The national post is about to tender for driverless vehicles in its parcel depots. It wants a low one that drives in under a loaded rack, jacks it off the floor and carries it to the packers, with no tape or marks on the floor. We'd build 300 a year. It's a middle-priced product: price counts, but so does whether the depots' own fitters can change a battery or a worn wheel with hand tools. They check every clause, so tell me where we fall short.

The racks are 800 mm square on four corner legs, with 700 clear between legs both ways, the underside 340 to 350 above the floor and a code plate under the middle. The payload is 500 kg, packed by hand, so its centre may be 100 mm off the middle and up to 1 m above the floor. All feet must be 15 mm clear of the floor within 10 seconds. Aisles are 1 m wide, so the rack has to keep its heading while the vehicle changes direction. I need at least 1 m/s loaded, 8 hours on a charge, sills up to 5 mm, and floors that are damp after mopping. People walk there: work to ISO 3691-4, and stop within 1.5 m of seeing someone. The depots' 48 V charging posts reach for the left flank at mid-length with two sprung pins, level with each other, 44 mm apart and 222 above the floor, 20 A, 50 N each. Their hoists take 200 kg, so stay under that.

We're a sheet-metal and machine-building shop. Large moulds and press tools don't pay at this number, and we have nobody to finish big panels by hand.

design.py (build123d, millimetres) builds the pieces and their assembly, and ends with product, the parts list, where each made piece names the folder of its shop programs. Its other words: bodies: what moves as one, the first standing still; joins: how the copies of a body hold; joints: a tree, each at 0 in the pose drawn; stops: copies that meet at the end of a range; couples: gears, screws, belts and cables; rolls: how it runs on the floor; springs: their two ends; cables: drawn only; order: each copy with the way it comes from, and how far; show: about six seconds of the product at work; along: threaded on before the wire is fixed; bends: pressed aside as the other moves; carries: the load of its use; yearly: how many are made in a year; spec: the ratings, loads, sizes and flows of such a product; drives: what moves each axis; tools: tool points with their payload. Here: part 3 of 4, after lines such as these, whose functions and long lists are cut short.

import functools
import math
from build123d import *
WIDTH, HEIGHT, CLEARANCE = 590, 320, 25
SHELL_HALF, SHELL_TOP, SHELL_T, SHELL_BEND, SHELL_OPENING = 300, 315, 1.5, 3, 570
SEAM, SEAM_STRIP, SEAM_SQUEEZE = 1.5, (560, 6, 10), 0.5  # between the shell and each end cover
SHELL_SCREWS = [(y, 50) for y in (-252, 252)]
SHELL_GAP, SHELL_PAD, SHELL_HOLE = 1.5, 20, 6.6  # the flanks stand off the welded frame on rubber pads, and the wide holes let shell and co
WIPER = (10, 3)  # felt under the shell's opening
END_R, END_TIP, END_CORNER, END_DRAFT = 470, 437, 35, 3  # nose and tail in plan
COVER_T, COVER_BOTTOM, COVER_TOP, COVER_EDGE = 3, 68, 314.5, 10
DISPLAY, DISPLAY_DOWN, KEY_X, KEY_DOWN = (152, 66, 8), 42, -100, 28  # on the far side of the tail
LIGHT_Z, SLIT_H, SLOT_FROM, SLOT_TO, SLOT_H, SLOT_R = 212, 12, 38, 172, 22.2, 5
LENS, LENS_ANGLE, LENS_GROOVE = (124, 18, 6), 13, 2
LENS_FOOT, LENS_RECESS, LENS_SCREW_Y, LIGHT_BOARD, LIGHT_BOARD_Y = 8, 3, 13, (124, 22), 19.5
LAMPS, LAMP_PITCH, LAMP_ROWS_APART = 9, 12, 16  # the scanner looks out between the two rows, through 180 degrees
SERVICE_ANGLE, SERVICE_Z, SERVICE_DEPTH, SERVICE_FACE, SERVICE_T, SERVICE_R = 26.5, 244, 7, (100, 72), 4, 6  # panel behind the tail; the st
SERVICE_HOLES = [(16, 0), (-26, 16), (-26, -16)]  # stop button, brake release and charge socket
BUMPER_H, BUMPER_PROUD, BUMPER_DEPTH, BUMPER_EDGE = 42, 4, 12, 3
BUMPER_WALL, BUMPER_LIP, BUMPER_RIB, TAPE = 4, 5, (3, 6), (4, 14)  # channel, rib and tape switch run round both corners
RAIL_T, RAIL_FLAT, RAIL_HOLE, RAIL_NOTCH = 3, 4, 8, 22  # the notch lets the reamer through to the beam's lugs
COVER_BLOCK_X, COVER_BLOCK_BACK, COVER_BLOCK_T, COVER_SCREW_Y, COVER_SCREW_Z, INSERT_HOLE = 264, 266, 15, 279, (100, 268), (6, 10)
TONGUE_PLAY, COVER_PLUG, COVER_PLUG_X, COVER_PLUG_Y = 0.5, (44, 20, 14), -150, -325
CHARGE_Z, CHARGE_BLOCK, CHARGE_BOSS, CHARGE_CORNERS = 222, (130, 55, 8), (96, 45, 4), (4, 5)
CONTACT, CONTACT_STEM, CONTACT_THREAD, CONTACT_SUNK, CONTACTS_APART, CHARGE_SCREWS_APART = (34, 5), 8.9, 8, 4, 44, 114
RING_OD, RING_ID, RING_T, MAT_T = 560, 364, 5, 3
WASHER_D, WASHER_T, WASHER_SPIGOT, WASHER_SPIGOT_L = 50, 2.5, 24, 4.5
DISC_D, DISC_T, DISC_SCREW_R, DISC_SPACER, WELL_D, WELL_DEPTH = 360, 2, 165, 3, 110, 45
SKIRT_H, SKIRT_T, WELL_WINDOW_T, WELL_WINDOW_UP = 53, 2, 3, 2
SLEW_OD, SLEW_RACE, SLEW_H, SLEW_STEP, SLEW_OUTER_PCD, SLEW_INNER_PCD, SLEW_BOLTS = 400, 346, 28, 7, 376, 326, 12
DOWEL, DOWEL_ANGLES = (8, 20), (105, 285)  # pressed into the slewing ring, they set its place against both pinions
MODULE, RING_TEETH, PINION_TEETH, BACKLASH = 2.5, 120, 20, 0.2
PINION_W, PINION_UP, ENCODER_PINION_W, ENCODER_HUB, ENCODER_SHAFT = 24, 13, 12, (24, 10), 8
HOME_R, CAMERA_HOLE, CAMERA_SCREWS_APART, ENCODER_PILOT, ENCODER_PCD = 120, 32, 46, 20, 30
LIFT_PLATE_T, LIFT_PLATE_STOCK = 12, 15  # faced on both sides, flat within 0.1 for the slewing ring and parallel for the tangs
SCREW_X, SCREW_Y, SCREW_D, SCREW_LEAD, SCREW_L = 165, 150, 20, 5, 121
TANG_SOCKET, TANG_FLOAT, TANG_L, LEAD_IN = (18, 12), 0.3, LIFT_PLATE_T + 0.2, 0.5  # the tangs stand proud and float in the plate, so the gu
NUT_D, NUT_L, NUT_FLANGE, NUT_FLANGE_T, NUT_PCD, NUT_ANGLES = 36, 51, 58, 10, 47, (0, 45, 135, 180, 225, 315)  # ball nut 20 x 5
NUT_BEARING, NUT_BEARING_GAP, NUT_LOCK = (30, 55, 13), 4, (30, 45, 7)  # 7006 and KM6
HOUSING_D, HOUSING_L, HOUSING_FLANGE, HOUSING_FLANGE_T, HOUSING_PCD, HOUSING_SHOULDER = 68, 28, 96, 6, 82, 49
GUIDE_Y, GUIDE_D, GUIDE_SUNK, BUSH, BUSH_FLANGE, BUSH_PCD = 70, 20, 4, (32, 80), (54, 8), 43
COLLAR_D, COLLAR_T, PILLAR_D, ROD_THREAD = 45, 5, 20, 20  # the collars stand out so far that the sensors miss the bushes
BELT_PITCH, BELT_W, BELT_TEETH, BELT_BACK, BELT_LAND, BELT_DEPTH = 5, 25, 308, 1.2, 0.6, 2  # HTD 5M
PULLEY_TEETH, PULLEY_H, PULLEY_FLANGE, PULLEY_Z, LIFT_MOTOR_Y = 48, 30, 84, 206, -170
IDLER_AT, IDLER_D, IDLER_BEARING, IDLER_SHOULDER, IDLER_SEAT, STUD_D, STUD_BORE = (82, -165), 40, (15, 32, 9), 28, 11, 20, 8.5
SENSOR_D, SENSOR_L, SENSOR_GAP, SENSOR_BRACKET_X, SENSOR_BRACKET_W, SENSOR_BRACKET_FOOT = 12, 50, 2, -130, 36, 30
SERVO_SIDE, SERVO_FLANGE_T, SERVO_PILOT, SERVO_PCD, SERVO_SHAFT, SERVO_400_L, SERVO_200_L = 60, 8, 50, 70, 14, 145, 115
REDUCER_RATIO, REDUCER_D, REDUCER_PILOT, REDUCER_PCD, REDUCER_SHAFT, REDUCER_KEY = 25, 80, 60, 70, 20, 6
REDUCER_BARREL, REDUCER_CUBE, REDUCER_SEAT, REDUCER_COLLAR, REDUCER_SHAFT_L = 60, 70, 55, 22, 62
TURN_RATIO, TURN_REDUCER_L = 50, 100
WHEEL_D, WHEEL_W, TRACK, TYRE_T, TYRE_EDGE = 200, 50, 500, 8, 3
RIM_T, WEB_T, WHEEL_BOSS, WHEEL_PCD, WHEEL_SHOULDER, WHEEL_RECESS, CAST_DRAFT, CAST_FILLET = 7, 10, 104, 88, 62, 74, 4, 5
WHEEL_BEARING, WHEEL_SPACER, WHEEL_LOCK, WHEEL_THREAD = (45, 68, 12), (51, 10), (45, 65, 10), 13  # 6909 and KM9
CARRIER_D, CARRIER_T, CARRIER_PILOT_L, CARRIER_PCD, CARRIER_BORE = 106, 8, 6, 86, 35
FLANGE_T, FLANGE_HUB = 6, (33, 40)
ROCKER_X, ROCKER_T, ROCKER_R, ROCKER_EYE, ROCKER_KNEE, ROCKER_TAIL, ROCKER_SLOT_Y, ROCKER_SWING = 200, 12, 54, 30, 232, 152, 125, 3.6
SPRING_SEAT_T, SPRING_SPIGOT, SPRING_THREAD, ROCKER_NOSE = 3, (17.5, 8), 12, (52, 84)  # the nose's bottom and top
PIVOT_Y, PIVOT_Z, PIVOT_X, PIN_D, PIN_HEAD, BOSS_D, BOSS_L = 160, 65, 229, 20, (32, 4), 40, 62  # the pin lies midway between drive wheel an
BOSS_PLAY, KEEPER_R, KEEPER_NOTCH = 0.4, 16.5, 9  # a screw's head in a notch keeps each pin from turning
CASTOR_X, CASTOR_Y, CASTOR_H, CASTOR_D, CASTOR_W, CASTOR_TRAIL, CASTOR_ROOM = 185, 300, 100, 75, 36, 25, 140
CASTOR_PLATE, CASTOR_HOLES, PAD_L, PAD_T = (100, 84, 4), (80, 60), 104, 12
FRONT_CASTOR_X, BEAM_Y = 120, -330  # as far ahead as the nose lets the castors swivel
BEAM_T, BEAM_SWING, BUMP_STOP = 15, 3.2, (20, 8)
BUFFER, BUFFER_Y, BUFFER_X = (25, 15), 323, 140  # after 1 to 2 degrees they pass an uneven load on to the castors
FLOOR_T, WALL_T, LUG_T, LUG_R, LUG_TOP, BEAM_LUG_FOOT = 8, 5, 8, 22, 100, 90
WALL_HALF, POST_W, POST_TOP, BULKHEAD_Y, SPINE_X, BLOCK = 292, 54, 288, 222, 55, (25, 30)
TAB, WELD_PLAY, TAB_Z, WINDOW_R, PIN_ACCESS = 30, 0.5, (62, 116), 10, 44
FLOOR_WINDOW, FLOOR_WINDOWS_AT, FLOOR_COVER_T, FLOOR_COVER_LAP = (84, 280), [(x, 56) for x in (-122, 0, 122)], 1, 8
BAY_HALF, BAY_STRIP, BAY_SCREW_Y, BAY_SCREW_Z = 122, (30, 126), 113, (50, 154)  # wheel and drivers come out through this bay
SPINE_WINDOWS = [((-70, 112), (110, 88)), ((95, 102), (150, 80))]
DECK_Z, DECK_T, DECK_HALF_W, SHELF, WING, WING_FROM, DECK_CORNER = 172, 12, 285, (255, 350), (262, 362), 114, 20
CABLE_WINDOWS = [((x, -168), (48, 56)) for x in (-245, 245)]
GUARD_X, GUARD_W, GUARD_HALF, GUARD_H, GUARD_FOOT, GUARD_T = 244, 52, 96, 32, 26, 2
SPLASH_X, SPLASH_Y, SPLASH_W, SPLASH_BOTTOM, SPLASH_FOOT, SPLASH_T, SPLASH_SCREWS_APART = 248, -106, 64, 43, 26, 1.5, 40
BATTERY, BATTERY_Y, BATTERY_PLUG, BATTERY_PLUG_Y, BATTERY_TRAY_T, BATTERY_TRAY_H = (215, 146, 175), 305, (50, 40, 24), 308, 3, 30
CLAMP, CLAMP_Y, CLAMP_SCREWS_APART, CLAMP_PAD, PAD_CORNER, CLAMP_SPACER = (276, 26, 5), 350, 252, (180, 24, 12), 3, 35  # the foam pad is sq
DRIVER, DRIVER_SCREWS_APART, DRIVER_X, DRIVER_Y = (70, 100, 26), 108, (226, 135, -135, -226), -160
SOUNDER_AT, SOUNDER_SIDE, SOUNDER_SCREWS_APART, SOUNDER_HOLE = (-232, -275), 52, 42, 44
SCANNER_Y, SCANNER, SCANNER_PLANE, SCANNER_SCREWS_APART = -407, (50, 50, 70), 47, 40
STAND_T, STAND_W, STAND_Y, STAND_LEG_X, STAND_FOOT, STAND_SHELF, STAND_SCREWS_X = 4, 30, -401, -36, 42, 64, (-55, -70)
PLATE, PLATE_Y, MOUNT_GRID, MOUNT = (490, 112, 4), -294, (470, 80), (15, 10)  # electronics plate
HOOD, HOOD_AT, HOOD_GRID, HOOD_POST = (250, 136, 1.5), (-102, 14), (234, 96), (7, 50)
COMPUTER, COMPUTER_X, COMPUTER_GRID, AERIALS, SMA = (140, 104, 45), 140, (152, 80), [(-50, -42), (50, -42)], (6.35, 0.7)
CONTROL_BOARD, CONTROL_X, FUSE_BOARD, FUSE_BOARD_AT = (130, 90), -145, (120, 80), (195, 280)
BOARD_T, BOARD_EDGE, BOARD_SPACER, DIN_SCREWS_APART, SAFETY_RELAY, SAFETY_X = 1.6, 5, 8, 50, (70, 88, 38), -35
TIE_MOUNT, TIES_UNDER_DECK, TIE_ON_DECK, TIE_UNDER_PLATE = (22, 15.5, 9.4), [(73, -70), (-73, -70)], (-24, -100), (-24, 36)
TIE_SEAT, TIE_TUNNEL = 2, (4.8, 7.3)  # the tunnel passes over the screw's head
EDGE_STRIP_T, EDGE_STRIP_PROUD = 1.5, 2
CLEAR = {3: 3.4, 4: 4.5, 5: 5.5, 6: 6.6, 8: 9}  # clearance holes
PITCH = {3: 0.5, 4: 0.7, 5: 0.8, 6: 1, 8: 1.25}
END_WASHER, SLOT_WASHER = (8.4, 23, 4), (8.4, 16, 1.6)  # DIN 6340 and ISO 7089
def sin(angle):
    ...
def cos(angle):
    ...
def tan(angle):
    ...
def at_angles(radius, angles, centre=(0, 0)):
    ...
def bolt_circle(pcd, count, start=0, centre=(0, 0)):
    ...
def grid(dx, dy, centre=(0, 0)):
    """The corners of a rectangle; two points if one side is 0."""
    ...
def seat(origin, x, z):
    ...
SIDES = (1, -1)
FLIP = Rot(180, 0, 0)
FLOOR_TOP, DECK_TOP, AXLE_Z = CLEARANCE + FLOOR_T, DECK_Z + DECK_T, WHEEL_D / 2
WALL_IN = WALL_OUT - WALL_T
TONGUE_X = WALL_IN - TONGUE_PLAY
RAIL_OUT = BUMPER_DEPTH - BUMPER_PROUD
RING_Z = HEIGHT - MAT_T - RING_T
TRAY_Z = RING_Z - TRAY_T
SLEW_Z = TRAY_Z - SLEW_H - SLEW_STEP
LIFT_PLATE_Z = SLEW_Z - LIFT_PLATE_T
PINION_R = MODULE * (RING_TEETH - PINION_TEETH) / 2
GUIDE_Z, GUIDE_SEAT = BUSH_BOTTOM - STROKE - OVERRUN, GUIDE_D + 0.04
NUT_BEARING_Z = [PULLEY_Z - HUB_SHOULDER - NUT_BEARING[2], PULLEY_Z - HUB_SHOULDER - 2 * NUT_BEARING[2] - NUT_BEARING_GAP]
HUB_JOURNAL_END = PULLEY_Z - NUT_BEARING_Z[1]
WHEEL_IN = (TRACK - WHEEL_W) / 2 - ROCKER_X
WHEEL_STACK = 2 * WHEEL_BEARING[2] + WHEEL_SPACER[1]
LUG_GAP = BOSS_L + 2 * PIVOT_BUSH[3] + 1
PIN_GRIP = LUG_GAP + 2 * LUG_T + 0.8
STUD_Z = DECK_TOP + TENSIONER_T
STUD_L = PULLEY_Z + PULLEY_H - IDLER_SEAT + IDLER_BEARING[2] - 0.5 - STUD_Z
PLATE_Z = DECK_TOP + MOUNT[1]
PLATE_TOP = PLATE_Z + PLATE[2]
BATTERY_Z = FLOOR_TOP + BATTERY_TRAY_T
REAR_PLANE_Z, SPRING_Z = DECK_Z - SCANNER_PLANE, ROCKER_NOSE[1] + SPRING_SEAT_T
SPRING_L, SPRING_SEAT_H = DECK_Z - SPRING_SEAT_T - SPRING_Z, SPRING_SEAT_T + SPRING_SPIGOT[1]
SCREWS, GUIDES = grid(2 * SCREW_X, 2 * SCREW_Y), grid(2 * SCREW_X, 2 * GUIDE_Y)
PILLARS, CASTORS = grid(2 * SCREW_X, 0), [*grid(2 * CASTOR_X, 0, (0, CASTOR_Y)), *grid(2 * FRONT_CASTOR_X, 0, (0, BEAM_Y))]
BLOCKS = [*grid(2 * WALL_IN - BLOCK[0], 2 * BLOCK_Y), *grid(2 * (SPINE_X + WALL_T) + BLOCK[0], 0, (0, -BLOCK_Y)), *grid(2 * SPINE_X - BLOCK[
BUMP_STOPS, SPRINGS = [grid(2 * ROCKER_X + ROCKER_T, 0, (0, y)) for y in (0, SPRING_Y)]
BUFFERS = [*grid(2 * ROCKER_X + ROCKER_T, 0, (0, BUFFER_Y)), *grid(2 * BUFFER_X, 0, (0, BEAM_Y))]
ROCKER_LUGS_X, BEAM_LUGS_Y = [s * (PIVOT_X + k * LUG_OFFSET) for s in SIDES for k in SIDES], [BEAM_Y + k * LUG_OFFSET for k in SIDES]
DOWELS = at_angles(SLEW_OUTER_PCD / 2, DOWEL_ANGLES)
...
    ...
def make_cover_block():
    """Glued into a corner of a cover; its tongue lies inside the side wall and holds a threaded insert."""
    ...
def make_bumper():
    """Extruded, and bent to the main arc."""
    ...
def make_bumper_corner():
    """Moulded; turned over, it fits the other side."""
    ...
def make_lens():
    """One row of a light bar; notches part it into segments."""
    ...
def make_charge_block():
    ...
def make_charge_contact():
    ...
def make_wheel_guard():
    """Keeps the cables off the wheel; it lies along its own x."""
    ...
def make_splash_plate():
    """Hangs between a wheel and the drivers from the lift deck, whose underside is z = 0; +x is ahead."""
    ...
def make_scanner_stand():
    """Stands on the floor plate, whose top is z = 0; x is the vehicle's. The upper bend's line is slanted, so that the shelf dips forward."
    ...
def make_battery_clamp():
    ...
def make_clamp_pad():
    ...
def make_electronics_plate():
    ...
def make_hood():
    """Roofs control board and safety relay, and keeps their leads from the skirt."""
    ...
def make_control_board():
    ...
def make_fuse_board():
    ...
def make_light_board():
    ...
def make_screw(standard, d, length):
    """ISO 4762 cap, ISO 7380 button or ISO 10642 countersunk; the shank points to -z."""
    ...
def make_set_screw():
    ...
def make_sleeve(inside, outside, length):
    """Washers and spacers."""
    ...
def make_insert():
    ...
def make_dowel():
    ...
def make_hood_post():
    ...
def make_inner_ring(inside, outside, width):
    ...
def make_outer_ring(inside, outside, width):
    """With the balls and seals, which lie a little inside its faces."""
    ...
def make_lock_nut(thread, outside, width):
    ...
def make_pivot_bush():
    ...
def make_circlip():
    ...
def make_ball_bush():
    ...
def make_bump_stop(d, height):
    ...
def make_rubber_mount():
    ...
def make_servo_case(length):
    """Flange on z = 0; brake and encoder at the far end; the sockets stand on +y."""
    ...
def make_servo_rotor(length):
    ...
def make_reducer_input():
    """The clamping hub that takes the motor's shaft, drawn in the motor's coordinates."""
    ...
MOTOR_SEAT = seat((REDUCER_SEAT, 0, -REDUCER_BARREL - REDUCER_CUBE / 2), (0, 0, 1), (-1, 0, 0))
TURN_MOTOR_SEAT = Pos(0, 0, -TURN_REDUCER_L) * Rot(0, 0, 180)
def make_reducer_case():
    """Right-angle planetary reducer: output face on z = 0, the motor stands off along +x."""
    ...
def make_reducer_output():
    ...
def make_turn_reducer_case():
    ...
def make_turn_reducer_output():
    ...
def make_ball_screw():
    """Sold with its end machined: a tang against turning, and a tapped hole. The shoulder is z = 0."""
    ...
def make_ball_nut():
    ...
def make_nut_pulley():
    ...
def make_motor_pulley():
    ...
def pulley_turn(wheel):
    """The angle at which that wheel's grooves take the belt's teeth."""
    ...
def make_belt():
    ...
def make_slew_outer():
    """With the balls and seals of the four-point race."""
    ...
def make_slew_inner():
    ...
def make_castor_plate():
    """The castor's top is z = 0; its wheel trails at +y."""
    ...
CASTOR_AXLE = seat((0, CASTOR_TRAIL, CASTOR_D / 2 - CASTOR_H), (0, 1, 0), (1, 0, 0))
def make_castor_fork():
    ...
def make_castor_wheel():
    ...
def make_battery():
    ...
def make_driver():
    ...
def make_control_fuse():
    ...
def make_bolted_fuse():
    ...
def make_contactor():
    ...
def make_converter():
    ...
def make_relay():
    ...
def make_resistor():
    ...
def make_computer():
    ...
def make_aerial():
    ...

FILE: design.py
def make_din_rail():
    """Top hat rail 35 x 7.5, EN 60715."""
    with BuildPart() as rail:
        extrude(folded(1, 0.5, (-17.5, 7), (-13, 7), (-13, 0.5), (13, 0.5), (13, 7), (17.5, 7)).rotate(Axis.Z, 90), amount=SAFETY_RELAY[0] / 2 + 6, both=True)
        holes(CLEAR[4], grid(DIN_SCREWS_APART, 0))
    return rail.part


def make_safety_relay():
    length, width, height = SAFETY_RELAY
    with BuildPart() as relay:
        block(length, width, 4, 7.5 + height)
        block(length, 35, 6.5, 7.5, mode=Mode.SUBTRACT)  # the rail's lips sit behind two catches
        block(length, 34, 4, 6.5, mode=Mode.SUBTRACT)
        block(length, 18, height - 6, 7.5 + height, grid(0, width - 18), Mode.SUBTRACT)  # terminal rows
    return relay.part


def make_scanner():
    length, width, height = SCANNER
    with BuildPart() as scanner:
        block(length, width, 0, 35)
        fillet(scanner.edges().filter_by(Axis.Z), 4)
        revolve(half_section((0, 35), (48, 35), (42, height, 3), (0, height)))
        bore(3, 0, 7, SCANNER_HOLES)
    return scanner.part


def make_camera():
    with BuildPart() as camera:
        block(CAMERA_SCREWS_APART + 8, 36, -34, 0)
        fillet(camera.edges().filter_by(Axis.Z), 3)
        boss(CAMERA_HOLE - 1, 0, 11)
        bore(22, 9, 11)
        bore(3, -7, 0, grid(CAMERA_SCREWS_APART, 0))
    return camera.part


def make_encoder_case():
    with BuildPart() as case:
        revolve(half_section((0, -34), (38, -34, 1), (38, 0, 0.5), (ENCODER_PILOT - 0.03, 0), (ENCODER_PILOT - 0.03, 4), (0, 4)))
        bore(3, -7, 0, bolt_circle(ENCODER_PCD, 3, 60))
        bore(ENCODER_SHAFT + 0.1, -20, 4)
        bore(24.2, -20.1, -16.9)
    return case.part


def make_encoder_shaft():
    with BuildPart() as shaft:
        boss(ENCODER_SHAFT - 0.02, -20, 34)
        boss(24, -20, -17)
        block(2, 10, 10, 34, [(ENCODER_SHAFT / 2 + 0.5, 0)], Mode.SUBTRACT)  # flat for the set screw
    return shaft.part


def make_sensor():
    """Inductive, M12 x 1; its face is z = 0."""
    with BuildPart() as sensor:
        revolve(half_section((0, -SENSOR_L), (SENSOR_D, -SENSOR_L, 1), (SENSOR_D, 0, 0.5), (0, 0)))
    return sensor.part


def make_panel_nut(thread, across, height):
    with BuildPart() as nut:
        with BuildSketch():
            RegularPolygon(across / 2, 6, major_radius=False)
        extrude(amount=height)
        holes(thread)
    return nut.part


def make_sounder():
    with BuildPart() as sounder:
        with BuildSketch():
            RectangleRounded(SOUNDER_SIDE, SOUNDER_SIDE, 5)
        extrude(amount=2)
        revolve(half_section((0, 2), (48, 2), (30, 16), (40, 16), (40, 30, 2), (0, 30)))
        revolve(half_section((0, 0), (44, 0), (16, 10), (0, 7)), mode=Mode.SUBTRACT)
        holes(CLEAR[3], grid(SOUNDER_SCREWS_APART, SOUNDER_SCREWS_APART))
    return sounder.part


def make_tape_switch():
    with BuildPart() as tape:
        raise_up(end_band(RAIL_OUT - TAPE[0], RAIL_OUT, -1), -TAPE[1] / 2, TAPE[1] / 2)
    return tape.part


def make_stop_body():
    with BuildPart() as body:
        revolve(half_section((0, -13), (22, -13), (22, 0), (29, 0), (29, 5, 1), (18.2, 5), (18.2, -5), (0, -5)))
    return body.part


def make_stop_head():
    with BuildPart() as head:
        boss(36, 9, 20)
        fillet(head.edges().sort_by(Axis.Z)[-1], 7)
        boss(18, -1, 9)
    return head.part


def make_stop_contacts():
    with BuildPart() as contacts:
        block(29, 29, -19, -13)
        block(9.7, 30, -42, -19, grid(10, 0))
    return contacts.part


def make_button_body():
    with BuildPart() as body:
        revolve(half_section((0, -30), (20, -30), (20, -16), (22, -16), (22, 0), (25, 0), (25, 2.2, 0.8), (17.2, 2.2), (17.2, -3.3), (0, -3.3)))
        block(0.5, 2.8, -37, -30, [*grid(11, 8), *grid(0, 11)])  # tabs
    return body.part


def make_button_cap():
    with BuildPart() as cap:
        revolve(half_section((0, -0.3), (17, -0.3), (17, 2.5, 0.3), (0, 2.5)))
    return cap.part


def make_key_switch():
    with BuildPart() as switch:
        revolve(half_section((0, -34), (20, -34), (20, -16), (22, -16), (22, 0), (27, 0), (25, 11, 1), (0, 11)))
        block(2, 9, 3, 11, mode=Mode.SUBTRACT)  # keyway
    return switch.part


def make_charge_socket():
    with BuildPart() as socket_body:
        revolve(half_section((0, -26), (20, -26), (20, -16), (22, -16), (22, 0), (28, 0), (28, 3), (25, 3), (25, 12, 1.5), (0, 12)))  # with its cap on
    return socket_body.part


def make_cover_plug():
    """Plug and socket, latched together; the adhesive pad is z = 0."""
    length, width, height = COVER_PLUG
    with BuildPart() as plug:
        block(length, width, 0, height)
        block(1, width, height - 2, height, mode=Mode.SUBTRACT)
        block(14, 6, height - 2, height + 2)  # latch
    return plug.part


def make_seam_strip():
    """On the face of a shell flange, under the edge of a cover's roof."""
    length, thick, height = SEAM_STRIP
    with BuildPart() as strip:
        block(length, thick, -height, 0, [(0, -thick / 2)])
    return strip.part

def make_display():
    with BuildPart() as display:
        with BuildSketch():
            RectangleRounded(*DISPLAY[:2], 4)
        extrude(amount=DISPLAY[2])
        block(DISPLAY[0] - 40, DISPLAY[1] - 14, DISPLAY[2] - 0.6, DISPLAY[2], mode=Mode.SUBTRACT)  # screen
        boss(22, -18, 0)
    return display.part


def make_tie_mount():
    with BuildPart() as mount:
        block(*TIE_MOUNT[:2], 0, TIE_MOUNT[2])
        block(TIE_MOUNT[0], 8, *TIE_TUNNEL, mode=Mode.SUBTRACT)
        bore(8.5, TIE_SEAT, TIE_MOUNT[2])
        holes(CLEAR[4])
    return mount.part


def make_edge_strip(window, t):
    """Lines a window that cables pass, in a plate of the thickness t."""
    with BuildPart() as strip:
        with BuildSketch():
            RectangleRounded(*window, WINDOW_R)
            RectangleRounded(*[size - 2 * EDGE_STRIP_T for size in window], WINDOW_R - EDGE_STRIP_T, mode=Mode.SUBTRACT)
        extrude(amount=t / 2 + EDGE_STRIP_PROUD, both=True)
    return strip.part


def make_grommet():
    """Has one flange only, as the tape switch lies flat on the other side."""
    with BuildPart() as grommet:
        revolve(half_section((5, 0.3 - RAIL_T), (RAIL_HOLE + 0.6, 0.3 - RAIL_T, 0.5), (RAIL_HOLE + 0.6, 0), (12, 0), (12, 1.8, 0.5), (5, 1.8)))
    return grommet.part


def make_ring_terminal():
    with BuildPart() as terminal:
        boss(12, 0, 1)
        block(12, 6, 0, 1, [(8, 0)])
        holes(5.3)
        with BuildSketch(Plane.YZ.offset(11)):
            with Locations((0, 3)):
                Circle(3)
        extrude(amount=12)
    return terminal.part


# ---- Where the units sit; the first of a pair is the left one, at +x
def on(place, points, z=0):
    return [place * Pos(x, y, z) for x, y in points]


BASE = Location()
ENDS = [BASE, Rot(0, 0, 180)]
AXLES = [seat((s * ROCKER_X, 0, AXLE_Z), (0, 1, 0), (s, 0, 0)) for s in SIDES]
WHEELS = [axle * Pos(0, 0, WHEEL_IN) for axle in AXLES]
PIVOTS = [*[seat((s * PIVOT_X, PIVOT_Y, PIVOT_Z), (0, 0, 1), (-s, 0, 0)) for s in SIDES], seat((0, BEAM_Y, PIVOT_Z), (0, 0, 1), (0, -1, 0))]  # the pins go in along z
CASTOR_SEATS = on(BASE, CASTORS, CASTOR_H)
SPRING_SEATS = [*on(BASE, SPRINGS, ROCKER_NOSE[1]), *[at * FLIP for at in on(BASE, SPRINGS, DECK_Z)]]
LIFT_DRIVE = seat((0, LIFT_MOTOR_Y, DECK_Z), (0, 1, 0), (0, 0, 1))
LIFT_OUTPUT = Pos(0, LIFT_MOTOR_Y, DECK_Z) * Rot(0, 0, pulley_turn(4))
MOTOR_PULLEY = LIFT_OUTPUT * Pos(0, 0, PULLEY_Z - DECK_Z)
TURN_DRIVE = Pos(0, PINION_R, LIFT_PLATE_Z)
TURN_OUTPUT = TURN_DRIVE * Rot(0, 0, 90)
MOTORS = [AXLES[0] * MOTOR_SEAT, AXLES[1] * MOTOR_SEAT * Rot(0, 0, 180), LIFT_DRIVE * MOTOR_SEAT * Rot(0, 0, -90), TURN_DRIVE * TURN_MOTOR_SEAT]
NUTS = [Pos(x, y, PULLEY_Z) * Rot(0, 0, pulley_turn(wheel)) for (x, y), wheel in zip(SCREWS, (0, 3, 1, 2))]
ENCODER = Pos(-PINION_R, 0, LIFT_PLATE_Z)
ENCODER_PINION = Pos(-PINION_R, 0, SLEW_Z + ENCODER_HUB[1] + 4)
SENSORS = [*[seat((-SCREW_X + COLLAR_D / 2 + SENSOR_GAP, -GUIDE_Y, z), (0, 1, 0), (-1, 0, 0)) for z in SENSOR_Z], Pos(HOME_R, 0, TRAY_Z - SENSOR_GAP)]
BRACKET_BEHIND = SENSOR_BRACKET_X + SCREW_X - COLLAR_D / 2 - SENSOR_GAP
SENSOR_NUTS = [sensor * Pos(0, 0, z) for sensor, (front, t) in zip(SENSORS, [(BRACKET_BEHIND, GUARD_T)] * 2 + [(TRAY_Z - SENSOR_GAP - SLEW_Z, LIFT_PLATE_T)]) for z in (-front, -front - t - 4)]
WALLS = [seat((s * WALL_IN, 0, 0), (0, s, 0), (s, 0, 0)) for s in SIDES]
TIE_MOUNTS = [*[at * FLIP for at in on(BASE, TIES_UNDER_DECK, DECK_Z)], Pos(*TIE_ON_DECK, DECK_TOP), Pos(*TIE_UNDER_PLATE, LIFT_PLATE_Z) * FLIP]
CHARGER = seat((WALL_IN, 0, CHARGE_Z), (0, 1, 0), (1, 0, 0))
TERMINALS = [CHARGER * Pos(x, 0, -CHARGE_BLOCK[2]) * Rot(0, 0, turn) * FLIP for x, turn in ((CONTACTS_APART / 2, 0), (-CONTACTS_APART / 2, 22))]
COVER_BLOCKS = [end * Pos(0, 0, z) * Rot(0, turn, 0) for end in ENDS for z in COVER_SCREW_Z for turn in (0, 180)]
INSERTS = [place * seat((TONGUE_X, -COVER_SCREW_Y, 0), (0, 1, 0), (1, 0, 0)) for place in COVER_BLOCKS]
COVER_PLUGS = [end * seat((COVER_PLUG_X, COVER_PLUG_Y, COVER_TOP - COVER_T + (COVER_PLUG_Y + SHELL_HALF) * tan(END_DRAFT)), (1, 0, 0), (0, sin(END_DRAFT), -cos(END_DRAFT))) for end in ENDS]
LENSES = [Pos(0, END_R - END_TIP, LIGHT_Z) * Rot(0, 0, s * LENS_ANGLE) * Rot(0, turn, 0) * Pos(0, -END_R, LAMP_ROWS_APART / 2) for s in SIDES for turn in (0, 180)]
LIGHT_BOARDS = [lens * Pos(0, LIGHT_BOARD_Y, LENS[2] / 2 + BOARD_T) * Rot(0, 180, 0) for lens in LENSES]
FRONT_STOP, START, RESET = on(Location(RAMP), NOSE_HOLES)
REAR_STOP, RELEASE, CHARGE_SOCKET = on(SERVICE, SERVICE_HOLES)
STOP_BUTTONS, BUTTONS = [FRONT_STOP, REAR_STOP], [START, RESET, RELEASE]
SCREEN, KEY = on(ENDS[1] * Location(RAMP), TAIL_HOLES)
ON_DECK = {name: Pos(*at, DECK_TOP) * Rot(0, 0, turn) for name, (at, turn, _) in POWER_UNITS.items()}
SHELF_TOP = Pos(0, PLATE_Y, PLATE_TOP)
BOARDS = [(SHELF_TOP * Pos(CONTROL_X, 0, 0), CONTROL_BOARD), (Pos(*FUSE_BOARD_AT, DECK_TOP), FUSE_BOARD)]


def along_y(x, t):
    """A flat piece stands along the vehicle, with its middle at x."""
    return seat((x - t / 2, 0, 0), (0, 1, 0), (1, 0, 0))


def along_x(y, t):
    return seat((0, y + t / 2, 0), (1, 0, 0), (0, -1, 0))


# Each kind of screw: standard, thread, length, and the places of its heads.
# Screws in metal, and the bearing nuts, go in with medium thread-locking compound, which is not drawn
FASTENERS = {
    "Castor screw": ("ISO4762", 8, 16, [p * FLIP for at in CASTOR_SEATS for p in on(at, grid(*CASTOR_HOLES), -CASTOR_PLATE[2])]),
    "Carrier screw": ("ISO10642", 8, 16, [p for at in AXLES for p in on(at, bolt_circle(CARRIER_PCD, 4), ROCKER_T + CARRIER_T)]),
    "Reducer screw": ("ISO10642", 6, 30, [p for at in AXLES for p in on(at, bolt_circle(REDUCER_PCD, 4, 45), ROCKER_T + CARRIER_T)]),
    "Flange screw": ("ISO7380", 6, 16, [p for at in WHEELS for p in on(at, bolt_circle(WHEEL_PCD, 6, 30), WHEEL_W + FLANGE_T)]),
    "Seat screw": ("ISO4762", 6, 20, [at * Pos(0, 0, SPRING_SEAT_H) for at in SPRING_SEATS]),
    "Motor screw": ("ISO4762", 5, 16, [p * FLIP for at in MOTORS for p in on(at, bolt_circle(SERVO_PCD, 4, 45), -SERVO_FLANGE_T)]),
    "Housing screw": ("ISO4762", 6, 16, [p for at in SCREWS for p in on(BASE, bolt_circle(HOUSING_PCD, 4, 45, at), DECK_TOP + HOUSING_FLANGE_T)]),
    "Nut screw": ("ISO4762", 6, 50, [p for at in NUTS for p in on(at, at_angles(NUT_PCD / 2, NUT_ANGLES), PULLEY_H + NUT_FLANGE_T)]),
    "Bush screw": ("ISO4762", 5, 12, [p for at in GUIDES for p in on(BASE, bolt_circle(BUSH_PCD, 4, 45, at), DECK_TOP + BUSH_FLANGE[1] - 5)]),
    "Lift reducer screw": ("ISO4762", 6, 20, on(LIFT_DRIVE, bolt_circle(REDUCER_PCD, 4, 45), DECK_T)),
    "Pulley screw": ("ISO4762", 8, 20, [MOTOR_PULLEY * Pos(0, 0, PULLEY_H + END_WASHER[2])]),
    "Tensioner screw": ("ISO4762", 8, 25, on(BASE, TENSIONER_HOLES, STUD_Z + SLOT_WASHER[2])),
    "Idler screw": ("ISO4762", 8, 50, on(BASE, [IDLER_AT], STUD_Z + STUD_L + 0.5 + END_WASHER[2])),
    "Pillar screw": ("ISO4762", 8, 25, [p * FLIP for p in on(BASE, PILLARS, DECK_Z)]),
    "Guide screw": ("ISO10642", 8, 25, on(BASE, GUIDES, SLEW_Z)),
    "Collar screw": ("ISO4762", 8, 20, [p * FLIP for p in on(BASE, GUIDES, GUIDE_Z - COLLAR_T)]),
    "Tang screw": ("ISO4762", 8, 20, on(BASE, SCREWS, LIFT_PLATE_Z + TANG_L + END_WASHER[2])),
    "Turn reducer screw": ("ISO7380", 6, 20, on(TURN_DRIVE, bolt_circle(REDUCER_PCD, 4, 45), LIFT_PLATE_T)),
    "Pinion screw": ("ISO7380", 8, 20, [TURN_OUTPUT * Pos(0, 0, PINION_UP + PINION_W + END_WASHER[2])]),
    "Instrument screw": ("ISO4762", 3, 16, [*on(ENCODER, bolt_circle(ENCODER_PCD, 3, 60), LIFT_PLATE_T), *on(BASE, grid(CAMERA_SCREWS_APART, 0), SLEW_Z)]),
    "Slewing ring screw": ("ISO4762", 8, 30, on(BASE, bolt_circle(SLEW_OUTER_PCD, SLEW_BOLTS), SLEW_Z + SLEW_H - 9)),
    "Tray screw": ("ISO10642", 8, 20, on(BASE, bolt_circle(SLEW_INNER_PCD, SLEW_BOLTS), RING_Z)),
    "Ring screw": ("ISO10642", 8, 16, on(BASE, WASHERS, RING_Z + RING_T + WASHER_T)),
    "Small ring screw": ("ISO10642", 6, 16, on(BASE, PLAIN_SCREWS, RING_Z + RING_T)),
    "Disc screw": ("ISO7380", 4, 12, on(BASE, DISC_SCREWS, RING_Z + DISC_SPACER + DISC_T)),
    "Deck screw": ("ISO4762", 8, 25, on(BASE, BLOCKS, DECK_TOP)),
    "Bracket screw": ("ISO4762", 4, 10, [p * FLIP for p in on(BASE, SENSOR_BRACKET_HOLES, DECK_Z - GUARD_T)]),
    "Guard screw": ("ISO4762", 4, 10, on(BASE, GUARD_HOLES, DECK_TOP + GUARD_T)),
    "Splash screw": ("ISO4762", 4, 10, [p * FLIP for p in on(BASE, SPLASH_HOLES, DECK_Z - SPLASH_T)]),
    "Service screw": ("ISO7380", 5, 16, on(BASE, SERVICE_SCREWS, DECK_TOP + SERVICE_T)),
    "Driver screw": ("ISO4762", 4, 10, on(BASE, DRIVER_HOLES, FLOOR_TOP + 3)),
    "Power screw": ("ISO4762", 4, 10, on(BASE, POWER_HOLES, DECK_TOP + 3)),
    "Sounder screw": ("ISO4762", 3, 8, on(BASE, SOUNDER_HOLES, FLOOR_TOP + 2)),
    "Scanner screw": ("ISO4762", 3, 8, [p * FLIP for p in on(SCANNERS[0], SCANNER_HOLES, -STAND_T)]),
    "Rear scanner screw": ("ISO4762", 3, 18, on(BASE, REAR_SCANNER_HOLES, DECK_TOP)),
    "Stand screw": ("ISO4762", 5, 10, on(BASE, STAND_HOLES, FLOOR_TOP + STAND_T)),
    "Clamp screw": ("ISO4762", 6, 50, on(BASE, CLAMP_HOLES, DECK_TOP + CLAMP_SPACER + CLAMP[2])),
    "Mount screw": ("ISO4762", 4, 8, on(BASE, MOUNTS, PLATE_TOP)),
    "Shelf screw": ("ISO7380", 4, 6, [*on(SHELF_TOP, grid(*COMPUTER_GRID, (COMPUTER_X, 0)), 2), *on(SHELF_TOP, grid(DIN_SCREWS_APART, 0, (SAFETY_X, 0)), 1)]),
    "Hood screw": ("ISO7380", 4, 8, on(SHELF_TOP, HOOD_POSTS, HOOD_POST[1] + HOOD[2])),
    "Board screw": ("ISO4762", 3, 16, [p for at, size in BOARDS for p in on(at, board_holes(size), BOARD_SPACER + BOARD_T)]),
    "Light screw": ("ISO7380", 3, 6, [p * FLIP for at in LIGHT_BOARDS for p in on(at, LIGHT_SCREWS)]),
    "Keeper screw": ("ISO4762", 5, 8, [at * Pos(KEEPER_R, 0, -LUG_GAP / 2 - LUG_T) * FLIP for at in PIVOTS]),
    "Bay screw": ("ISO10642", 5, 10, [p for at in WALLS for p in on(at, BAY_SCREWS, WALL_T)]),
    "Tie mount screw": ("ISO7380", 4, 8, [at * Pos(0, 0, TIE_SEAT) for at in TIE_MOUNTS]),
    "Cover screw": ("ISO7380", 5, 16, [at * Pos(0, 0, WIDTH / 2 - TONGUE_X) for at in INSERTS]),
    "Shell screw": ("ISO7380", 5, 8, [p for at in WALLS for p in on(at, SHELL_SCREWS, WIDTH / 2 - WALL_IN)]),
    "Charge block screw": ("ISO10642", 4, 12, on(CHARGER, grid(CHARGE_SCREWS_APART, 0), WALL_T)),
    "Contact screw": ("ISO4762", 5, 8, [at * Pos(0, 0, 1) for at in TERMINALS]),
}


def placed(piece, places):
    return [place * piece for place in places]


def screws(name):
    *size, places = FASTENERS[name]
    return placed(make_screw(*size), places)


if __name__ == "__main__":
    wheel_bearings = [wheel * Pos(0, 0, z) for wheel in WHEELS for z in (0, WHEEL_STACK - WHEEL_BEARING[2])]
    nut_bearings = [Pos(x, y, z) for x, y in SCREWS for z in NUT_BEARING_Z]
    idler_bearings = [Pos(*IDLER_AT, PULLEY_Z + z) for z in (IDLER_SEAT - IDLER_BEARING[2], PULLEY_H - IDLER_SEAT)]
    end_washer, panel_nut = make_sleeve(*END_WASHER), make_panel_nut(22, 26, 4)
    behind_cover, behind_service = [Pos(0, 0, -t - 4) for t in (COVER_T, SERVICE_T)]
    assembly = Compound(children=[
        Pos(0, 0, CLEARANCE) * make_floor_plate(),  # Floor plate-1
        *placed(make_floor_cover(), on(BASE, FLOOR_WINDOWS_AT, FLOOR_TOP)),  # Floor cover
        *placed(make_side_wall(), WALLS),  # Side wall
        *placed(make_mirrored_side_wall(), WALLS),  # Mirrored side wall
        *placed(make_bay_strip(), [at * Pos(s * BAY_HALF, sum(BAY_SCREW_Z) / 2, -WALL_T / 2) * Rot(0, 0, 90 - 90 * s) for at in WALLS for s in SIDES]),  # Bay strip
        WALLS[0] * make_charge_plate(),  # Charge plate-1
        WALLS[1] * make_bay_plate(),  # Bay plate-1
        along_x(-BULKHEAD_Y - WALL_T / 2, WALL_T) * make_front_bulkhead(),  # Front bulkhead-1
        along_x(BULKHEAD_Y + WALL_T / 2, WALL_T) * make_rear_bulkhead(),  # Rear bulkhead-1
        *placed(make_spine_web(), [along_y(s * (SPINE_X + WALL_T / 2), WALL_T) for s in SIDES]),  # Spine web
        *placed(make_rocker_lug(), [along_y(x, LUG_T) for x in ROCKER_LUGS_X]),  # Rocker lug
        *placed(make_beam_lug(), [along_x(y, LUG_T) for y in BEAM_LUGS_Y]),  # Beam lug
        *placed(make_beam_gusset(), [along_y(s * (BEAM_LUG_FOOT + WALL_T) / 2, WALL_T) for s in SIDES]),  # Beam gusset
        *placed(make_deck_block(), on(BASE, BLOCKS, DECK_Z - BLOCK[1])),  # Deck block
        *placed(make_bumper_rail(), [end * Pos(0, 0, CLEARANCE) for end in ENDS]),  # Bumper rail
        Pos(0, BATTERY_Y, FLOOR_TOP) * make_battery_tray(),  # Battery tray-1

        *placed(make_rocker(), [along_y(s * (ROCKER_X + ROCKER_T / 2), ROCKER_T) for s in SIDES]),  # Rocker
        *placed(make_spring_seat(), SPRING_SEATS),  # Spring seat
        *placed(make_rocker_spring(), on(BASE, SPRINGS, SPRING_Z)),  # Rocker spring
        along_x(BEAM_Y, BEAM_T) * make_cross_beam(),  # Cross beam-1
        *placed(make_castor_pad(), CASTOR_SEATS),  # Castor pad
        *placed(make_pivot_boss(), [at * Pos(0, 0, -BOSS_L / 2) for at in PIVOTS]),  # Pivot boss
        *placed(make_pivot_bush(), [at * turn * Pos(0, 0, BOSS_L / 2) for at in PIVOTS for turn in (BASE, FLIP)]),  # Pivot bush
        *placed(make_pivot_pin(), [at * Pos(0, 0, -LUG_GAP / 2 - LUG_T) for at in PIVOTS]),  # Pivot pin
        *placed(make_circlip(), [at * Pos(0, 0, PIN_GRIP + 0.05 - LUG_GAP / 2 - LUG_T) for at in PIVOTS]),  # Circlip
        *placed(make_castor_plate(), CASTOR_SEATS),  # Castor plate
        *placed(make_castor_fork(), CASTOR_SEATS),  # Castor fork
        *placed(make_castor_wheel(), [at * CASTOR_AXLE for at in CASTOR_SEATS]),  # Castor wheel
        *placed(make_wheel_carrier(), [axle * Pos(0, 0, ROCKER_T) for axle in AXLES]),  # Wheel carrier
        *placed(make_inner_ring(*WHEEL_BEARING), wheel_bearings),  # Wheel bearing inner
        *placed(make_outer_ring(*WHEEL_BEARING), wheel_bearings),  # Wheel bearing outer
        *placed(make_bearing_spacer(), [wheel * Pos(0, 0, WHEEL_BEARING[2]) for wheel in WHEELS]),  # Bearing spacer
        *placed(make_lock_nut(*WHEEL_LOCK), [wheel * Pos(0, 0, WHEEL_STACK) for wheel in WHEELS]),  # Wheel lock nut
        *placed(make_wheel_hub(), WHEELS),  # Wheel hub
        *placed(make_tyre(), WHEELS),  # Tyre
        *placed(make_drive_flange(), [wheel * Pos(0, 0, WHEEL_W) for wheel in WHEELS]),  # Drive flange
        *placed(make_reducer_case(), [*AXLES, LIFT_DRIVE]),  # Reducer case
        *placed(make_reducer_output(), [*AXLES, LIFT_OUTPUT]),  # Reducer output
        *placed(make_reducer_input(), MOTORS[:3]),  # Reducer input
        *placed(make_servo_case(SERVO_400_L), MOTORS[:3]),  # Servo case
        *placed(make_servo_rotor(SERVO_400_L), MOTORS[:3]),  # Servo rotor

        Pos(0, 0, DECK_Z) * make_lift_deck(),  # Lift deck-1
        *placed(make_bump_stop(*BUMP_STOP), on(BASE, BUMP_STOPS, DECK_Z)),  # Bump stop
        *placed(make_bump_stop(*BUFFER), on(BASE, BUFFERS, DECK_Z)),  # Buffer
        *placed(make_splash_plate(), [Pos(s * SPLASH_X, SPLASH_Y, DECK_Z) * Rot(0, 0, -90) for s in SIDES]),  # Splash plate
        *placed(make_nut_housing(), on(BASE, SCREWS, DECK_TOP)),  # Nut housing
        *placed(make_inner_ring(*NUT_BEARING), nut_bearings),  # Nut bearing inner
        *placed(make_outer_ring(*NUT_BEARING), nut_bearings),  # Nut bearing outer
        *placed(make_nut_hub(), NUTS),  # Nut hub
        *placed(make_lock_nut(*NUT_LOCK), [at * Pos(0, 0, -HUB_JOURNAL_END) * FLIP for at in NUTS]),  # Hub lock nut
        *placed(make_nut_pulley(), NUTS),  # Nut pulley
        *placed(make_ball_nut(), [at * Pos(0, 0, PULLEY_H) for at in NUTS]),  # Ball nut
        *placed(make_ball_screw(), on(BASE, SCREWS, LIFT_PLATE_Z)),  # Ball screw
        MOTOR_PULLEY * make_motor_pulley(),  # Motor pulley-1
        Pos(0, 0, PULLEY_Z + (PULLEY_H - BELT_W) / 2) * make_belt(),  # Belt-1
        Pos(*IDLER_AT, DECK_TOP) * make_tensioner_plate(),  # Tensioner plate-1
        *placed(make_sleeve(*SLOT_WASHER), on(BASE, TENSIONER_HOLES, STUD_Z)),  # Tensioner washer
        Pos(*IDLER_AT, STUD_Z) * make_idler_stud(),  # Idler stud-1
        Pos(*IDLER_AT, PULLEY_Z) * make_idler_roller(),  # Idler roller-1
        Pos(*IDLER_AT, PULLEY_Z + IDLER_SEAT) * make_idler_spacer(),  # Idler spacer-1
        *placed(make_inner_ring(*IDLER_BEARING), idler_bearings),  # Idler bearing inner
        *placed(make_outer_ring(*IDLER_BEARING), idler_bearings),  # Idler bearing outer
        *placed(end_washer, [*on(BASE, SCREWS, LIFT_PLATE_Z + TANG_L), MOTOR_PULLEY * Pos(0, 0, PULLEY_H), Pos(*IDLER_AT, STUD_Z + STUD_L + 0.5), TURN_OUTPUT * Pos(0, 0, PINION_UP + PINION_W)]),  # End washer
        *placed(make_ball_bush(), on(BASE, GUIDES, DECK_TOP)),  # Ball bush
        *placed(make_guide_shaft(), on(BASE, GUIDES, GUIDE_Z)),  # Guide shaft
        *placed(make_stop_collar(), on(BASE, GUIDES, GUIDE_Z - COLLAR_T)),  # Stop collar
        *placed(make_stop_pillar(), on(BASE, PILLARS, DECK_TOP)),  # Stop pillar

        Pos(SENSOR_BRACKET_X, -GUIDE_Y, DECK_Z) * make_sensor_bracket(),  # Sensor bracket-1
        *placed(make_sensor(), SENSORS),  # Proximity sensor
        *placed(make_panel_nut(SENSOR_D, 17, 4), SENSOR_NUTS),  # Sensor nut
        Pos(0, 0, LIFT_PLATE_Z) * make_lifting_plate(),  # Lifting plate-1

        TURN_DRIVE * make_turn_reducer_case(),  # Turn reducer case-1
        TURN_OUTPUT * make_turn_reducer_output(),  # Turn reducer output-1
        MOTORS[3] * make_reducer_input(),  # Turn reducer input-1
        MOTORS[3] * make_servo_case(SERVO_200_L),  # Turn servo case-1
        MOTORS[3] * make_servo_rotor(SERVO_200_L),  # Turn servo rotor-1
        TURN_OUTPUT * Pos(0, 0, PINION_UP) * make_turn_pinion(),  # Turn pinion-1
        ENCODER * make_encoder_case(),  # Encoder case-1
        ENCODER * make_encoder_shaft(),  # Encoder shaft-1
        ENCODER_PINION * make_encoder_pinion(),  # Encoder pinion-1
        ENCODER_PINION * seat((ENCODER_SHAFT / 2 - 0.5 + 8, 0, -ENCODER_HUB[1] / 2), (0, 1, 0), (1, 0, 0)) * make_set_screw(),  # Set screw-1
        Pos(0, 0, LIFT_PLATE_Z) * make_camera(),  # Camera-1
        *placed(make_dowel(), on(BASE, DOWELS, SLEW_Z - DOWEL[1] / 2)),  # Dowel
        Pos(0, 0, SLEW_Z) * make_slew_outer(),  # Slewing ring outer-1
        Pos(0, 0, SLEW_Z) * make_slew_inner(),  # Slewing ring inner-1
        Pos(0, 0, TRAY_Z) * make_tray(),  # Tray-1
        Pos(0, 0, RING_Z) * make_load_ring(),  # Load ring-1
        Pos(0, 0, RING_Z - SKIRT_H) * make_skirt(),  # Skirt-1
        Pos(0, 0, RING_Z + RING_T) * make_ring_mat(),  # Ring mat-1
        *placed(make_ring_washer(), on(BASE, WASHERS, RING_Z + RING_T)),  # Ring washer
        *placed(make_sleeve(4.3, 8, DISC_SPACER), on(BASE, DISC_SCREWS, RING_Z)),  # Disc spacer
        Pos(0, 0, RING_Z + DISC_SPACER) * make_centre_disc(),  # Centre disc-1
        Pos(0, 0, RING_Z + DISC_SPACER - WELL_DEPTH) * make_well(),  # Well-1
        Pos(0, 0, RING_Z + DISC_SPACER - WELL_DEPTH + WELL_WINDOW_UP) * make_well_window(),  # Well window-1

        BASE * make_shell(),  # Shell-1
        *placed(make_sleeve(SHELL_HOLE, SHELL_PAD, SHELL_GAP), [p for at in WALLS for p in on(at, FLANK_SCREWS, WALL_T)]),  # Shell pad
        Pos(0, 0, SHELL_TOP - SHELL_T - WIPER[1]) * make_sleeve(RING_OD, RING_OD + 2 * WIPER[0], WIPER[1]),  # Wiper-1
        *placed(make_seam_strip(), [end * Pos(0, SEAM - SHELL_HALF, COVER_TOP - COVER_T + SEAM_SQUEEZE) for end in ENDS]),  # Seam strip
        ENDS[0] * make_nose(),  # Nose-1
        ENDS[1] * make_tail(),  # Tail-1
        *placed(make_cover_block(), COVER_BLOCKS),  # Cover block
        *placed(make_insert(), INSERTS),  # Insert
        *placed(make_cover_plug(), COVER_PLUGS),  # Cover plug
        SERVICE * make_service_panel(),  # Service panel-1
        *placed(make_bumper(), [end * Pos(0, 0, CLEARANCE) for end in ENDS]),  # Bumper
        *placed(make_bumper_corner(), [end * Pos(0, 0, CLEARANCE + BUMPER_H / 2) * Rot(0, turn, 0) * Pos(0, 0, -BUMPER_H / 2) for end in ENDS for turn in (0, 180)]),  # Bumper corner
        *placed(make_tape_switch(), [end * Pos(0, 0, CLEARANCE + BUMPER_H / 2) for end in ENDS]),  # Tape switch
        *placed(make_lens(), LENSES),  # Lens
        *placed(make_light_board(), LIGHT_BOARDS),  # Light board
        *placed(make_stop_body(), STOP_BUTTONS),  # Stop button body
        *placed(make_stop_head(), STOP_BUTTONS),  # Stop button head
        *placed(panel_nut, [FRONT_STOP * behind_cover, REAR_STOP * behind_service]),  # Stop button nut
        *placed(make_stop_contacts(), STOP_BUTTONS),  # Stop button contacts
        *placed(make_button_body(), BUTTONS),  # Button body
        *placed(make_button_cap(), BUTTONS),  # Button cap
        *placed(panel_nut, [*[at * behind_cover for at in (START, RESET)], RELEASE * behind_service, *[at * behind_cover for at in (SCREEN, KEY)], CHARGE_SOCKET * behind_service]),  # Panel nut
        SCREEN * make_display(),  # Display-1
        KEY * make_key_switch(),  # Key switch-1
        CHARGE_SOCKET * make_charge_socket(),  # Charge socket-1
        CHARGER * make_charge_block(),  # Charge block-1
        *placed(make_charge_contact(), on(CHARGER, grid(CONTACTS_APART, 0), CHARGE_BOSS[2] - CONTACT_SUNK)),  # Charge contact
        *placed(make_ring_terminal(), TERMINALS),  # Ring terminal

        Pos(0, BATTERY_Y, BATTERY_Z) * make_battery(),  # Battery-1
        Pos(0, CLAMP_Y, DECK_TOP + CLAMP_SPACER) * make_battery_clamp(),  # Battery clamp-1
        Pos(0, CLAMP_Y, DECK_TOP + CLAMP_SPACER - CLAMP_PAD[2]) * make_clamp_pad(),  # Clamp pad-1
        *placed(make_sleeve(6.4, 12, CLAMP_SPACER), on(BASE, CLAMP_HOLES, DECK_TOP)),  # Clamp spacer
        *placed(make_driver(), [Pos(x, DRIVER_Y, FLOOR_TOP) for x in DRIVER_X]),  # Servo driver
        ON_DECK["Main fuse"] * make_bolted_fuse(),  # Main fuse-1
        ON_DECK["Charge fuse"] * make_bolted_fuse(),  # Charge fuse-1
        ON_DECK["Control fuse"] * make_control_fuse(),  # Control fuse-1
        ON_DECK["Contactor"] * make_contactor(),  # Contactor-1
        ON_DECK["Converter"] * make_converter(),  # Converter-1
        ON_DECK["Charge relay"] * make_relay(),  # Charge relay-1
        ON_DECK["Precharge relay"] * make_relay(),  # Precharge relay-1
        ON_DECK["Precharge resistor"] * make_resistor(),  # Precharge resistor-1
        ON_DECK["Brake resistor"] * make_resistor(),  # Brake resistor-1
        *placed(make_wheel_guard(), [Pos(s * GUARD_X, 0, DECK_TOP) * Rot(0, 0, 90) for s in SIDES]),  # Wheel guard
        Pos(*SOUNDER_AT, FLOOR_TOP) * make_sounder(),  # Sounder-1
        Pos(0, STAND_Y, FLOOR_TOP) * make_scanner_stand(),  # Scanner stand-1
        *placed(make_scanner(), SCANNERS),  # Laser scanner
        *placed(make_rubber_mount(), on(BASE, MOUNTS, DECK_TOP)),  # Rubber mount
        Pos(0, PLATE_Y, PLATE_Z) * make_electronics_plate(),  # Electronics plate-1
        SHELF_TOP * Pos(COMPUTER_X, 0, 0) * make_computer(),  # Computer-1
        *placed(make_aerial(), on(SHELF_TOP * Pos(COMPUTER_X, 0, 0), AERIALS, COMPUTER[2])),  # Aerial
        SHELF_TOP * Pos(SAFETY_X, 0, 0) * make_din_rail(),  # DIN rail-1
        SHELF_TOP * Pos(SAFETY_X, 0, 0) * make_safety_relay(),  # Safety relay-1
        *placed(make_hood_post(), on(SHELF_TOP, HOOD_POSTS)),  # Hood post
        SHELF_TOP * Pos(0, 0, HOOD_POST[1]) * make_hood(),  # Hood-1
        BOARDS[0][0] * Pos(0, 0, BOARD_SPACER) * make_control_board(),  # Control board-1
        BOARDS[1][0] * Pos(0, 0, BOARD_SPACER) * make_fuse_board(),  # Fuse board-1
        *placed(make_sleeve(3.2, 6, BOARD_SPACER), [p for at, size in BOARDS for p in on(at, board_holes(size))]),  # Board spacer
        *placed(make_tie_mount(), TIE_MOUNTS),  # Tie mount
        *placed(make_edge_strip(CABLE_WINDOWS[0][1], DECK_T), on(BASE, [middle for middle, _ in CABLE_WINDOWS], DECK_Z + DECK_T / 2)),  # Deck edge strip
        *placed(make_edge_strip(SPINE_WINDOWS[0][1], WALL_T), [along_y(s * (SPINE_X + WALL_T / 2), 0) * Pos(*SPINE_WINDOWS[0][0]) for s in SIDES]),  # Web edge strip
        *placed(make_grommet(), [end * seat((0, RAIL_OUT + RAIL_T - END_TIP, CLEARANCE + BUMPER_H / 2), (1, 0, 0), (0, 1, 0)) for end in ENDS]),  # Grommet

        *screws("Castor screw"),  # Castor screw
        *screws("Carrier screw"),  # Carrier screw
        *screws("Reducer screw"),  # Reducer screw
        *screws("Flange screw"),  # Flange screw
        *screws("Seat screw"),  # Seat screw
        *screws("Motor screw"),  # Motor screw
        *screws("Housing screw"),  # Housing screw
        *screws("Nut screw"),  # Nut screw
        *screws("Bush screw"),  # Bush screw
        *screws("Lift reducer screw"),  # Lift reducer screw
        *screws("Pulley screw"),  # Pulley screw
        *screws("Tensioner screw"),  # Tensioner screw
        *screws("Idler screw"),  # Idler screw
        *screws("Pillar screw"),  # Pillar screw
        *screws("Guide screw"),  # Guide screw
        *screws("Collar screw"),  # Collar screw
        *screws("Tang screw"),  # Tang screw
        *screws("Turn reducer screw"),  # Turn reducer screw
        *screws("Pinion screw"),  # Pinion screw
        *screws("Instrument screw"),  # Instrument screw
        *screws("Slewing ring screw"),  # Slewing ring screw
        *screws("Tray screw"),  # Tray screw
        *screws("Ring screw"),  # Ring screw
        *screws("Small ring screw"),  # Small ring screw
        *screws("Disc screw"),  # Disc screw
        *screws("Deck screw"),  # Deck screw
        *screws("Bracket screw"),  # Bracket screw
        *screws("Guard screw"),  # Guard screw
        *screws("Splash screw"),  # Splash screw
        *screws("Service screw"),  # Service screw
        *screws("Driver screw"),  # Driver screw
        *screws("Power screw"),  # Power screw
        *screws("Sounder screw"),  # Sounder screw
        *screws("Scanner screw"),  # Scanner screw
        *screws("Rear scanner screw"),  # Rear scanner screw
        *screws("Stand screw"),  # Stand screw
        *screws("Clamp screw"),  # Clamp screw
        *screws("Mount screw"),  # Mount screw
        *screws("Shelf screw"),  # Shelf screw
        *screws("Hood screw"),  # Hood screw
        *screws("Board screw"),  # Board screw
        *screws("Light screw"),  # Light screw
        *screws("Keeper screw"),  # Keeper screw
        *screws("Bay screw"),  # Bay screw
        *screws("Tie mount screw"),  # Tie mount screw
        *screws("Cover screw"),  # Cover screw
        *screws("Shell screw"),  # Shell screw
        *screws("Charge block screw"),  # Charge block screw
        *screws("Contact screw"),  # Contact screw
    ])


# ---- The product
def copies(name, first, last=None):
    """The first so many copies of a piece, or those from first to last."""
    return [f"{name}-{k}" for k in (range(first, last + 1) if last else range(1, first + 1))]


def share(name, count, unit):
    """The copies that belong to the unit of that number, if each unit has count of them."""
    return copies(name, (unit - 1) * count + 1, unit * count)


def each(unit, *names):
    return [f"{name}-{unit}" for name in names]


def heads(name):
    return copies(name, len(FASTENERS[name][3]))


def xyz(vector):
    return [round(v, 4) + 0 for v in vector]


def spot(place, x=0, y=0, z=0):
    return xyz((place * Pos(x, y, z)).position)


def way(place, sign=1):
    return xyz(Plane(place).z_dir * sign)


def made(names, material, finish):
    return {name: {"folder": name.lower().replace(" ", "_"), "material": material, "finish": finish} for name in names.split(", ")}


def bought(name, unit, grams, material, finish, *threads, **more):
    return {name: {"bought": unit, "grams": grams, "material": material, "finish": finish, **({"threads": [t for group in threads for t in group]} if threads else {}), **more}}


def thread(d, start, end, points=((0, 0),), male=False, pitch=None, place=BASE):
    return [{"male": male, "d": d, "pitch": pitch or PITCH[d], "from": spot(place, x, y, start), "to": spot(place, x, y, end)} for x, y in points]


def bearing(name, unit, grams):
    return {**bought(f"{name} inner", unit, round(0.35 * grams), "bearing steel", "bright steel"), **bought(f"{name} outer", unit, round(0.65 * grams), "bearing steel", "bright steel")}


S235, S355, C45, FREE_CUTTING, DC01 = "mild steel S235", "structural steel S355", "steel C45", "free-cutting steel 11SMnPb30", "steel DC01"
FRAME_PAINT, ORANGE, BLACK_PAINT, GLOSS_BLACK, ZINC, BLACKENED = "dark grey paint", "#ff7a26 paint", "#14171c paint", "#0a0b0d plastic", "zinc steel", "blackened steel"
SERVO, TURN_SERVO = [f"servo motor 48 V {watts} W, 3000 rpm, 60 flange, with spring-applied brake and absolute encoder with safe sine and cosine tracks" for watts in (400, 200)]
REDUCER, TURN_REDUCER = f"right-angle planetary reducer {REDUCER_RATIO}:1, 80 frame, 110 N m, long shaft {REDUCER_SHAFT} x {REDUCER_SHAFT_L}", f"planetary reducer {TURN_RATIO}:1, 80 frame, 110 N m, 2000 N radial, shaft {REDUCER_SHAFT}"
BALL_SCREW = f"ball screw {SCREW_D} x {SCREW_LEAD}, {SCREW_L} long, with flanged nut and machined end, 15 kN"
SLEWING_RING = f"sealed four-point slewing ring bearing {SLEW_OD}, internal teeth module {MODULE} x {RING_TEETH}, with two dowel holes {DOWEL[0]} H7"
CASTOR = f"low heavy-duty swivel castor {CASTOR_D} x {CASTOR_W} polyurethane, 300 kg"
ENCODER_UNIT, STOP_UNIT, BUTTON_UNIT = "absolute shaft encoder 38 mm, CAN, 24 V", "emergency stop switch 22 mm, 36 mm mushroom head, 2 NC", "stainless push button 22 mm, momentary, 1 NO and 1 NC, lit ring 24 V"
MOTOR_THREADS = lambda place: thread(5, 0, 12, bolt_circle(SERVO_PCD, 4, 45), place=place)

PIECES = {
    **made("Floor plate, Side wall, Mirrored side wall, Bay strip, Bay plate, Front bulkhead, Rear bulkhead, Spine web, Rocker lug, Beam lug, Rocker, Cross beam, Castor pad", S355, FRAME_PAINT),
    **made("Deck block, Bumper rail, Battery tray, Pivot boss", S235, FRAME_PAINT),
    **made("Lifting plate, Tray, Tensioner plate, Battery clamp", S355, ZINC),
    **made("Scanner stand", S235, ZINC),
    **made("Wheel carrier, Drive flange, Nut housing, Nut hub", C45, BLACKENED),
    **made("Bearing spacer, Stop pillar, Stop collar, Idler stud, Idler spacer", FREE_CUTTING, BLACKENED),
    **made("Pivot pin", "alloy steel 42CrMo4", BLACKENED),
    **made("Wheel hub", "cast iron", "grey steel"),
    **made("Tyre", "TPU", "#b5482a plastic"),
    **made("Lift deck", "aluminium 6061-T6", "aluminium"),
    **made("Guide shaft", "hardened shaft steel", "chrome"),
    **made("Idler roller", "aluminium 6061-T6", "aluminium"),
    **made("Sensor bracket", DC01, ZINC),
    **made("Wheel guard", DC01, ZINC),
    **made("Turn pinion", "case-hardening steel 16MnCr5", "grey steel"),
    **made("Encoder pinion", "acetal (POM)", "white plastic"),
    **made("Load ring", S355, BLACK_PAINT),
    **made("Skirt", DC01, BLACK_PAINT),
    **made("Ring mat", "rubber NBR", "#1b2028 plastic"),
    **made("Ring washer", "stainless steel 304", "stainless steel"),
    **made("Centre disc", DC01, ORANGE),
    **made("Well", DC01, ORANGE),
    **made("Shell", DC01, ORANGE),
    **made("Nose", "ABS", GLOSS_BLACK),
    **made("Tail", "ABS", GLOSS_BLACK),
    **made("Cover block", "ABS", "black plastic"),
    **made("Bumper, Bumper corner", "rubber EPDM", "#9fe07a plastic"),
    **made("Lens", "acrylic", "#1fd67a plastic"),
    **made("Charge block", "acetal (POM)", "black plastic"),
    **made("Charge contact", "copper", "nickel"),
    **made("Clamp pad", "foam", "black rubber"),
    **made("Electronics plate", "aluminium 5052-H32", "aluminium"),
    **made("Control board, Fuse board, Light board", "FR4", "green plastic"),
    **made("Charge plate", S355, FRAME_PAINT),
    **made("Floor cover, Splash plate, Hood", "aluminium 5052-H32", "aluminium"),
    **made("Service panel", S235, BLACK_PAINT),
    **made("Well window", "acrylic", "clear"),
    **made("Rocker spring", "spring steel", "blackened spring steel"),
    **made("Spring seat", FREE_CUTTING, BLACKENED),
    **made("Beam gusset", S355, FRAME_PAINT),

    **bought("Servo case", SERVO, 1350, "aluminium", "black paint"),
    **bought("Servo rotor", SERVO, 350, "steel", "bright steel"),
    **bought("Turn servo case", TURN_SERVO, 1050, "aluminium", "black paint"),
    **bought("Turn servo rotor", TURN_SERVO, 280, "steel", "bright steel"),
    **bought("Reducer case", REDUCER, 2900, "steel", "aluminium", thread(6, 0, -14, bolt_circle(REDUCER_PCD, 4, 45)), MOTOR_THREADS(MOTOR_SEAT)),
    **bought("Reducer output", REDUCER, 700, "alloy steel", "bright steel", thread(8, REDUCER_SHAFT_L, REDUCER_SHAFT_L - 19)),
    **bought("Reducer input", REDUCER, 110, "alloy steel", "bright steel"),
    **bought("Turn reducer case", TURN_REDUCER, 1550, "steel", "aluminium", thread(6, 0, -14, bolt_circle(REDUCER_PCD, 4, 45)), MOTOR_THREADS(TURN_MOTOR_SEAT)),
    **bought("Turn reducer output", TURN_REDUCER, 470, "alloy steel", "bright steel", thread(8, PINION_UP + PINION_W - 1, PINION_UP + PINION_W - 20)),
    **bought("Turn reducer input", TURN_REDUCER, 110, "alloy steel", "bright steel"),
    **bought("Ball screw", BALL_SCREW, 290, "bearing steel", "bright steel", thread(8, TANG_L, TANG_L - 22)),
    **bought("Ball nut", BALL_SCREW, 340, "bearing steel", "grey steel"),
    **bought("Nut pulley", f"toothed pulley HTD 5M, {PULLEY_TEETH} teeth, for a belt of {BELT_W}, bored {NUT_D} with six holes", 260, "aluminium", "aluminium"),
    **bought("Motor pulley", f"toothed pulley HTD 5M, {PULLEY_TEETH} teeth, for a belt of {BELT_W}, bore {REDUCER_SHAFT} with keyway", 370, "aluminium", "aluminium"),
    **bought("Belt", f"timing belt HTD 5M, {BELT_W} wide, endless, {BELT_PITCH * BELT_TEETH} long", 140, "rubber", "black rubber", flexible=True),
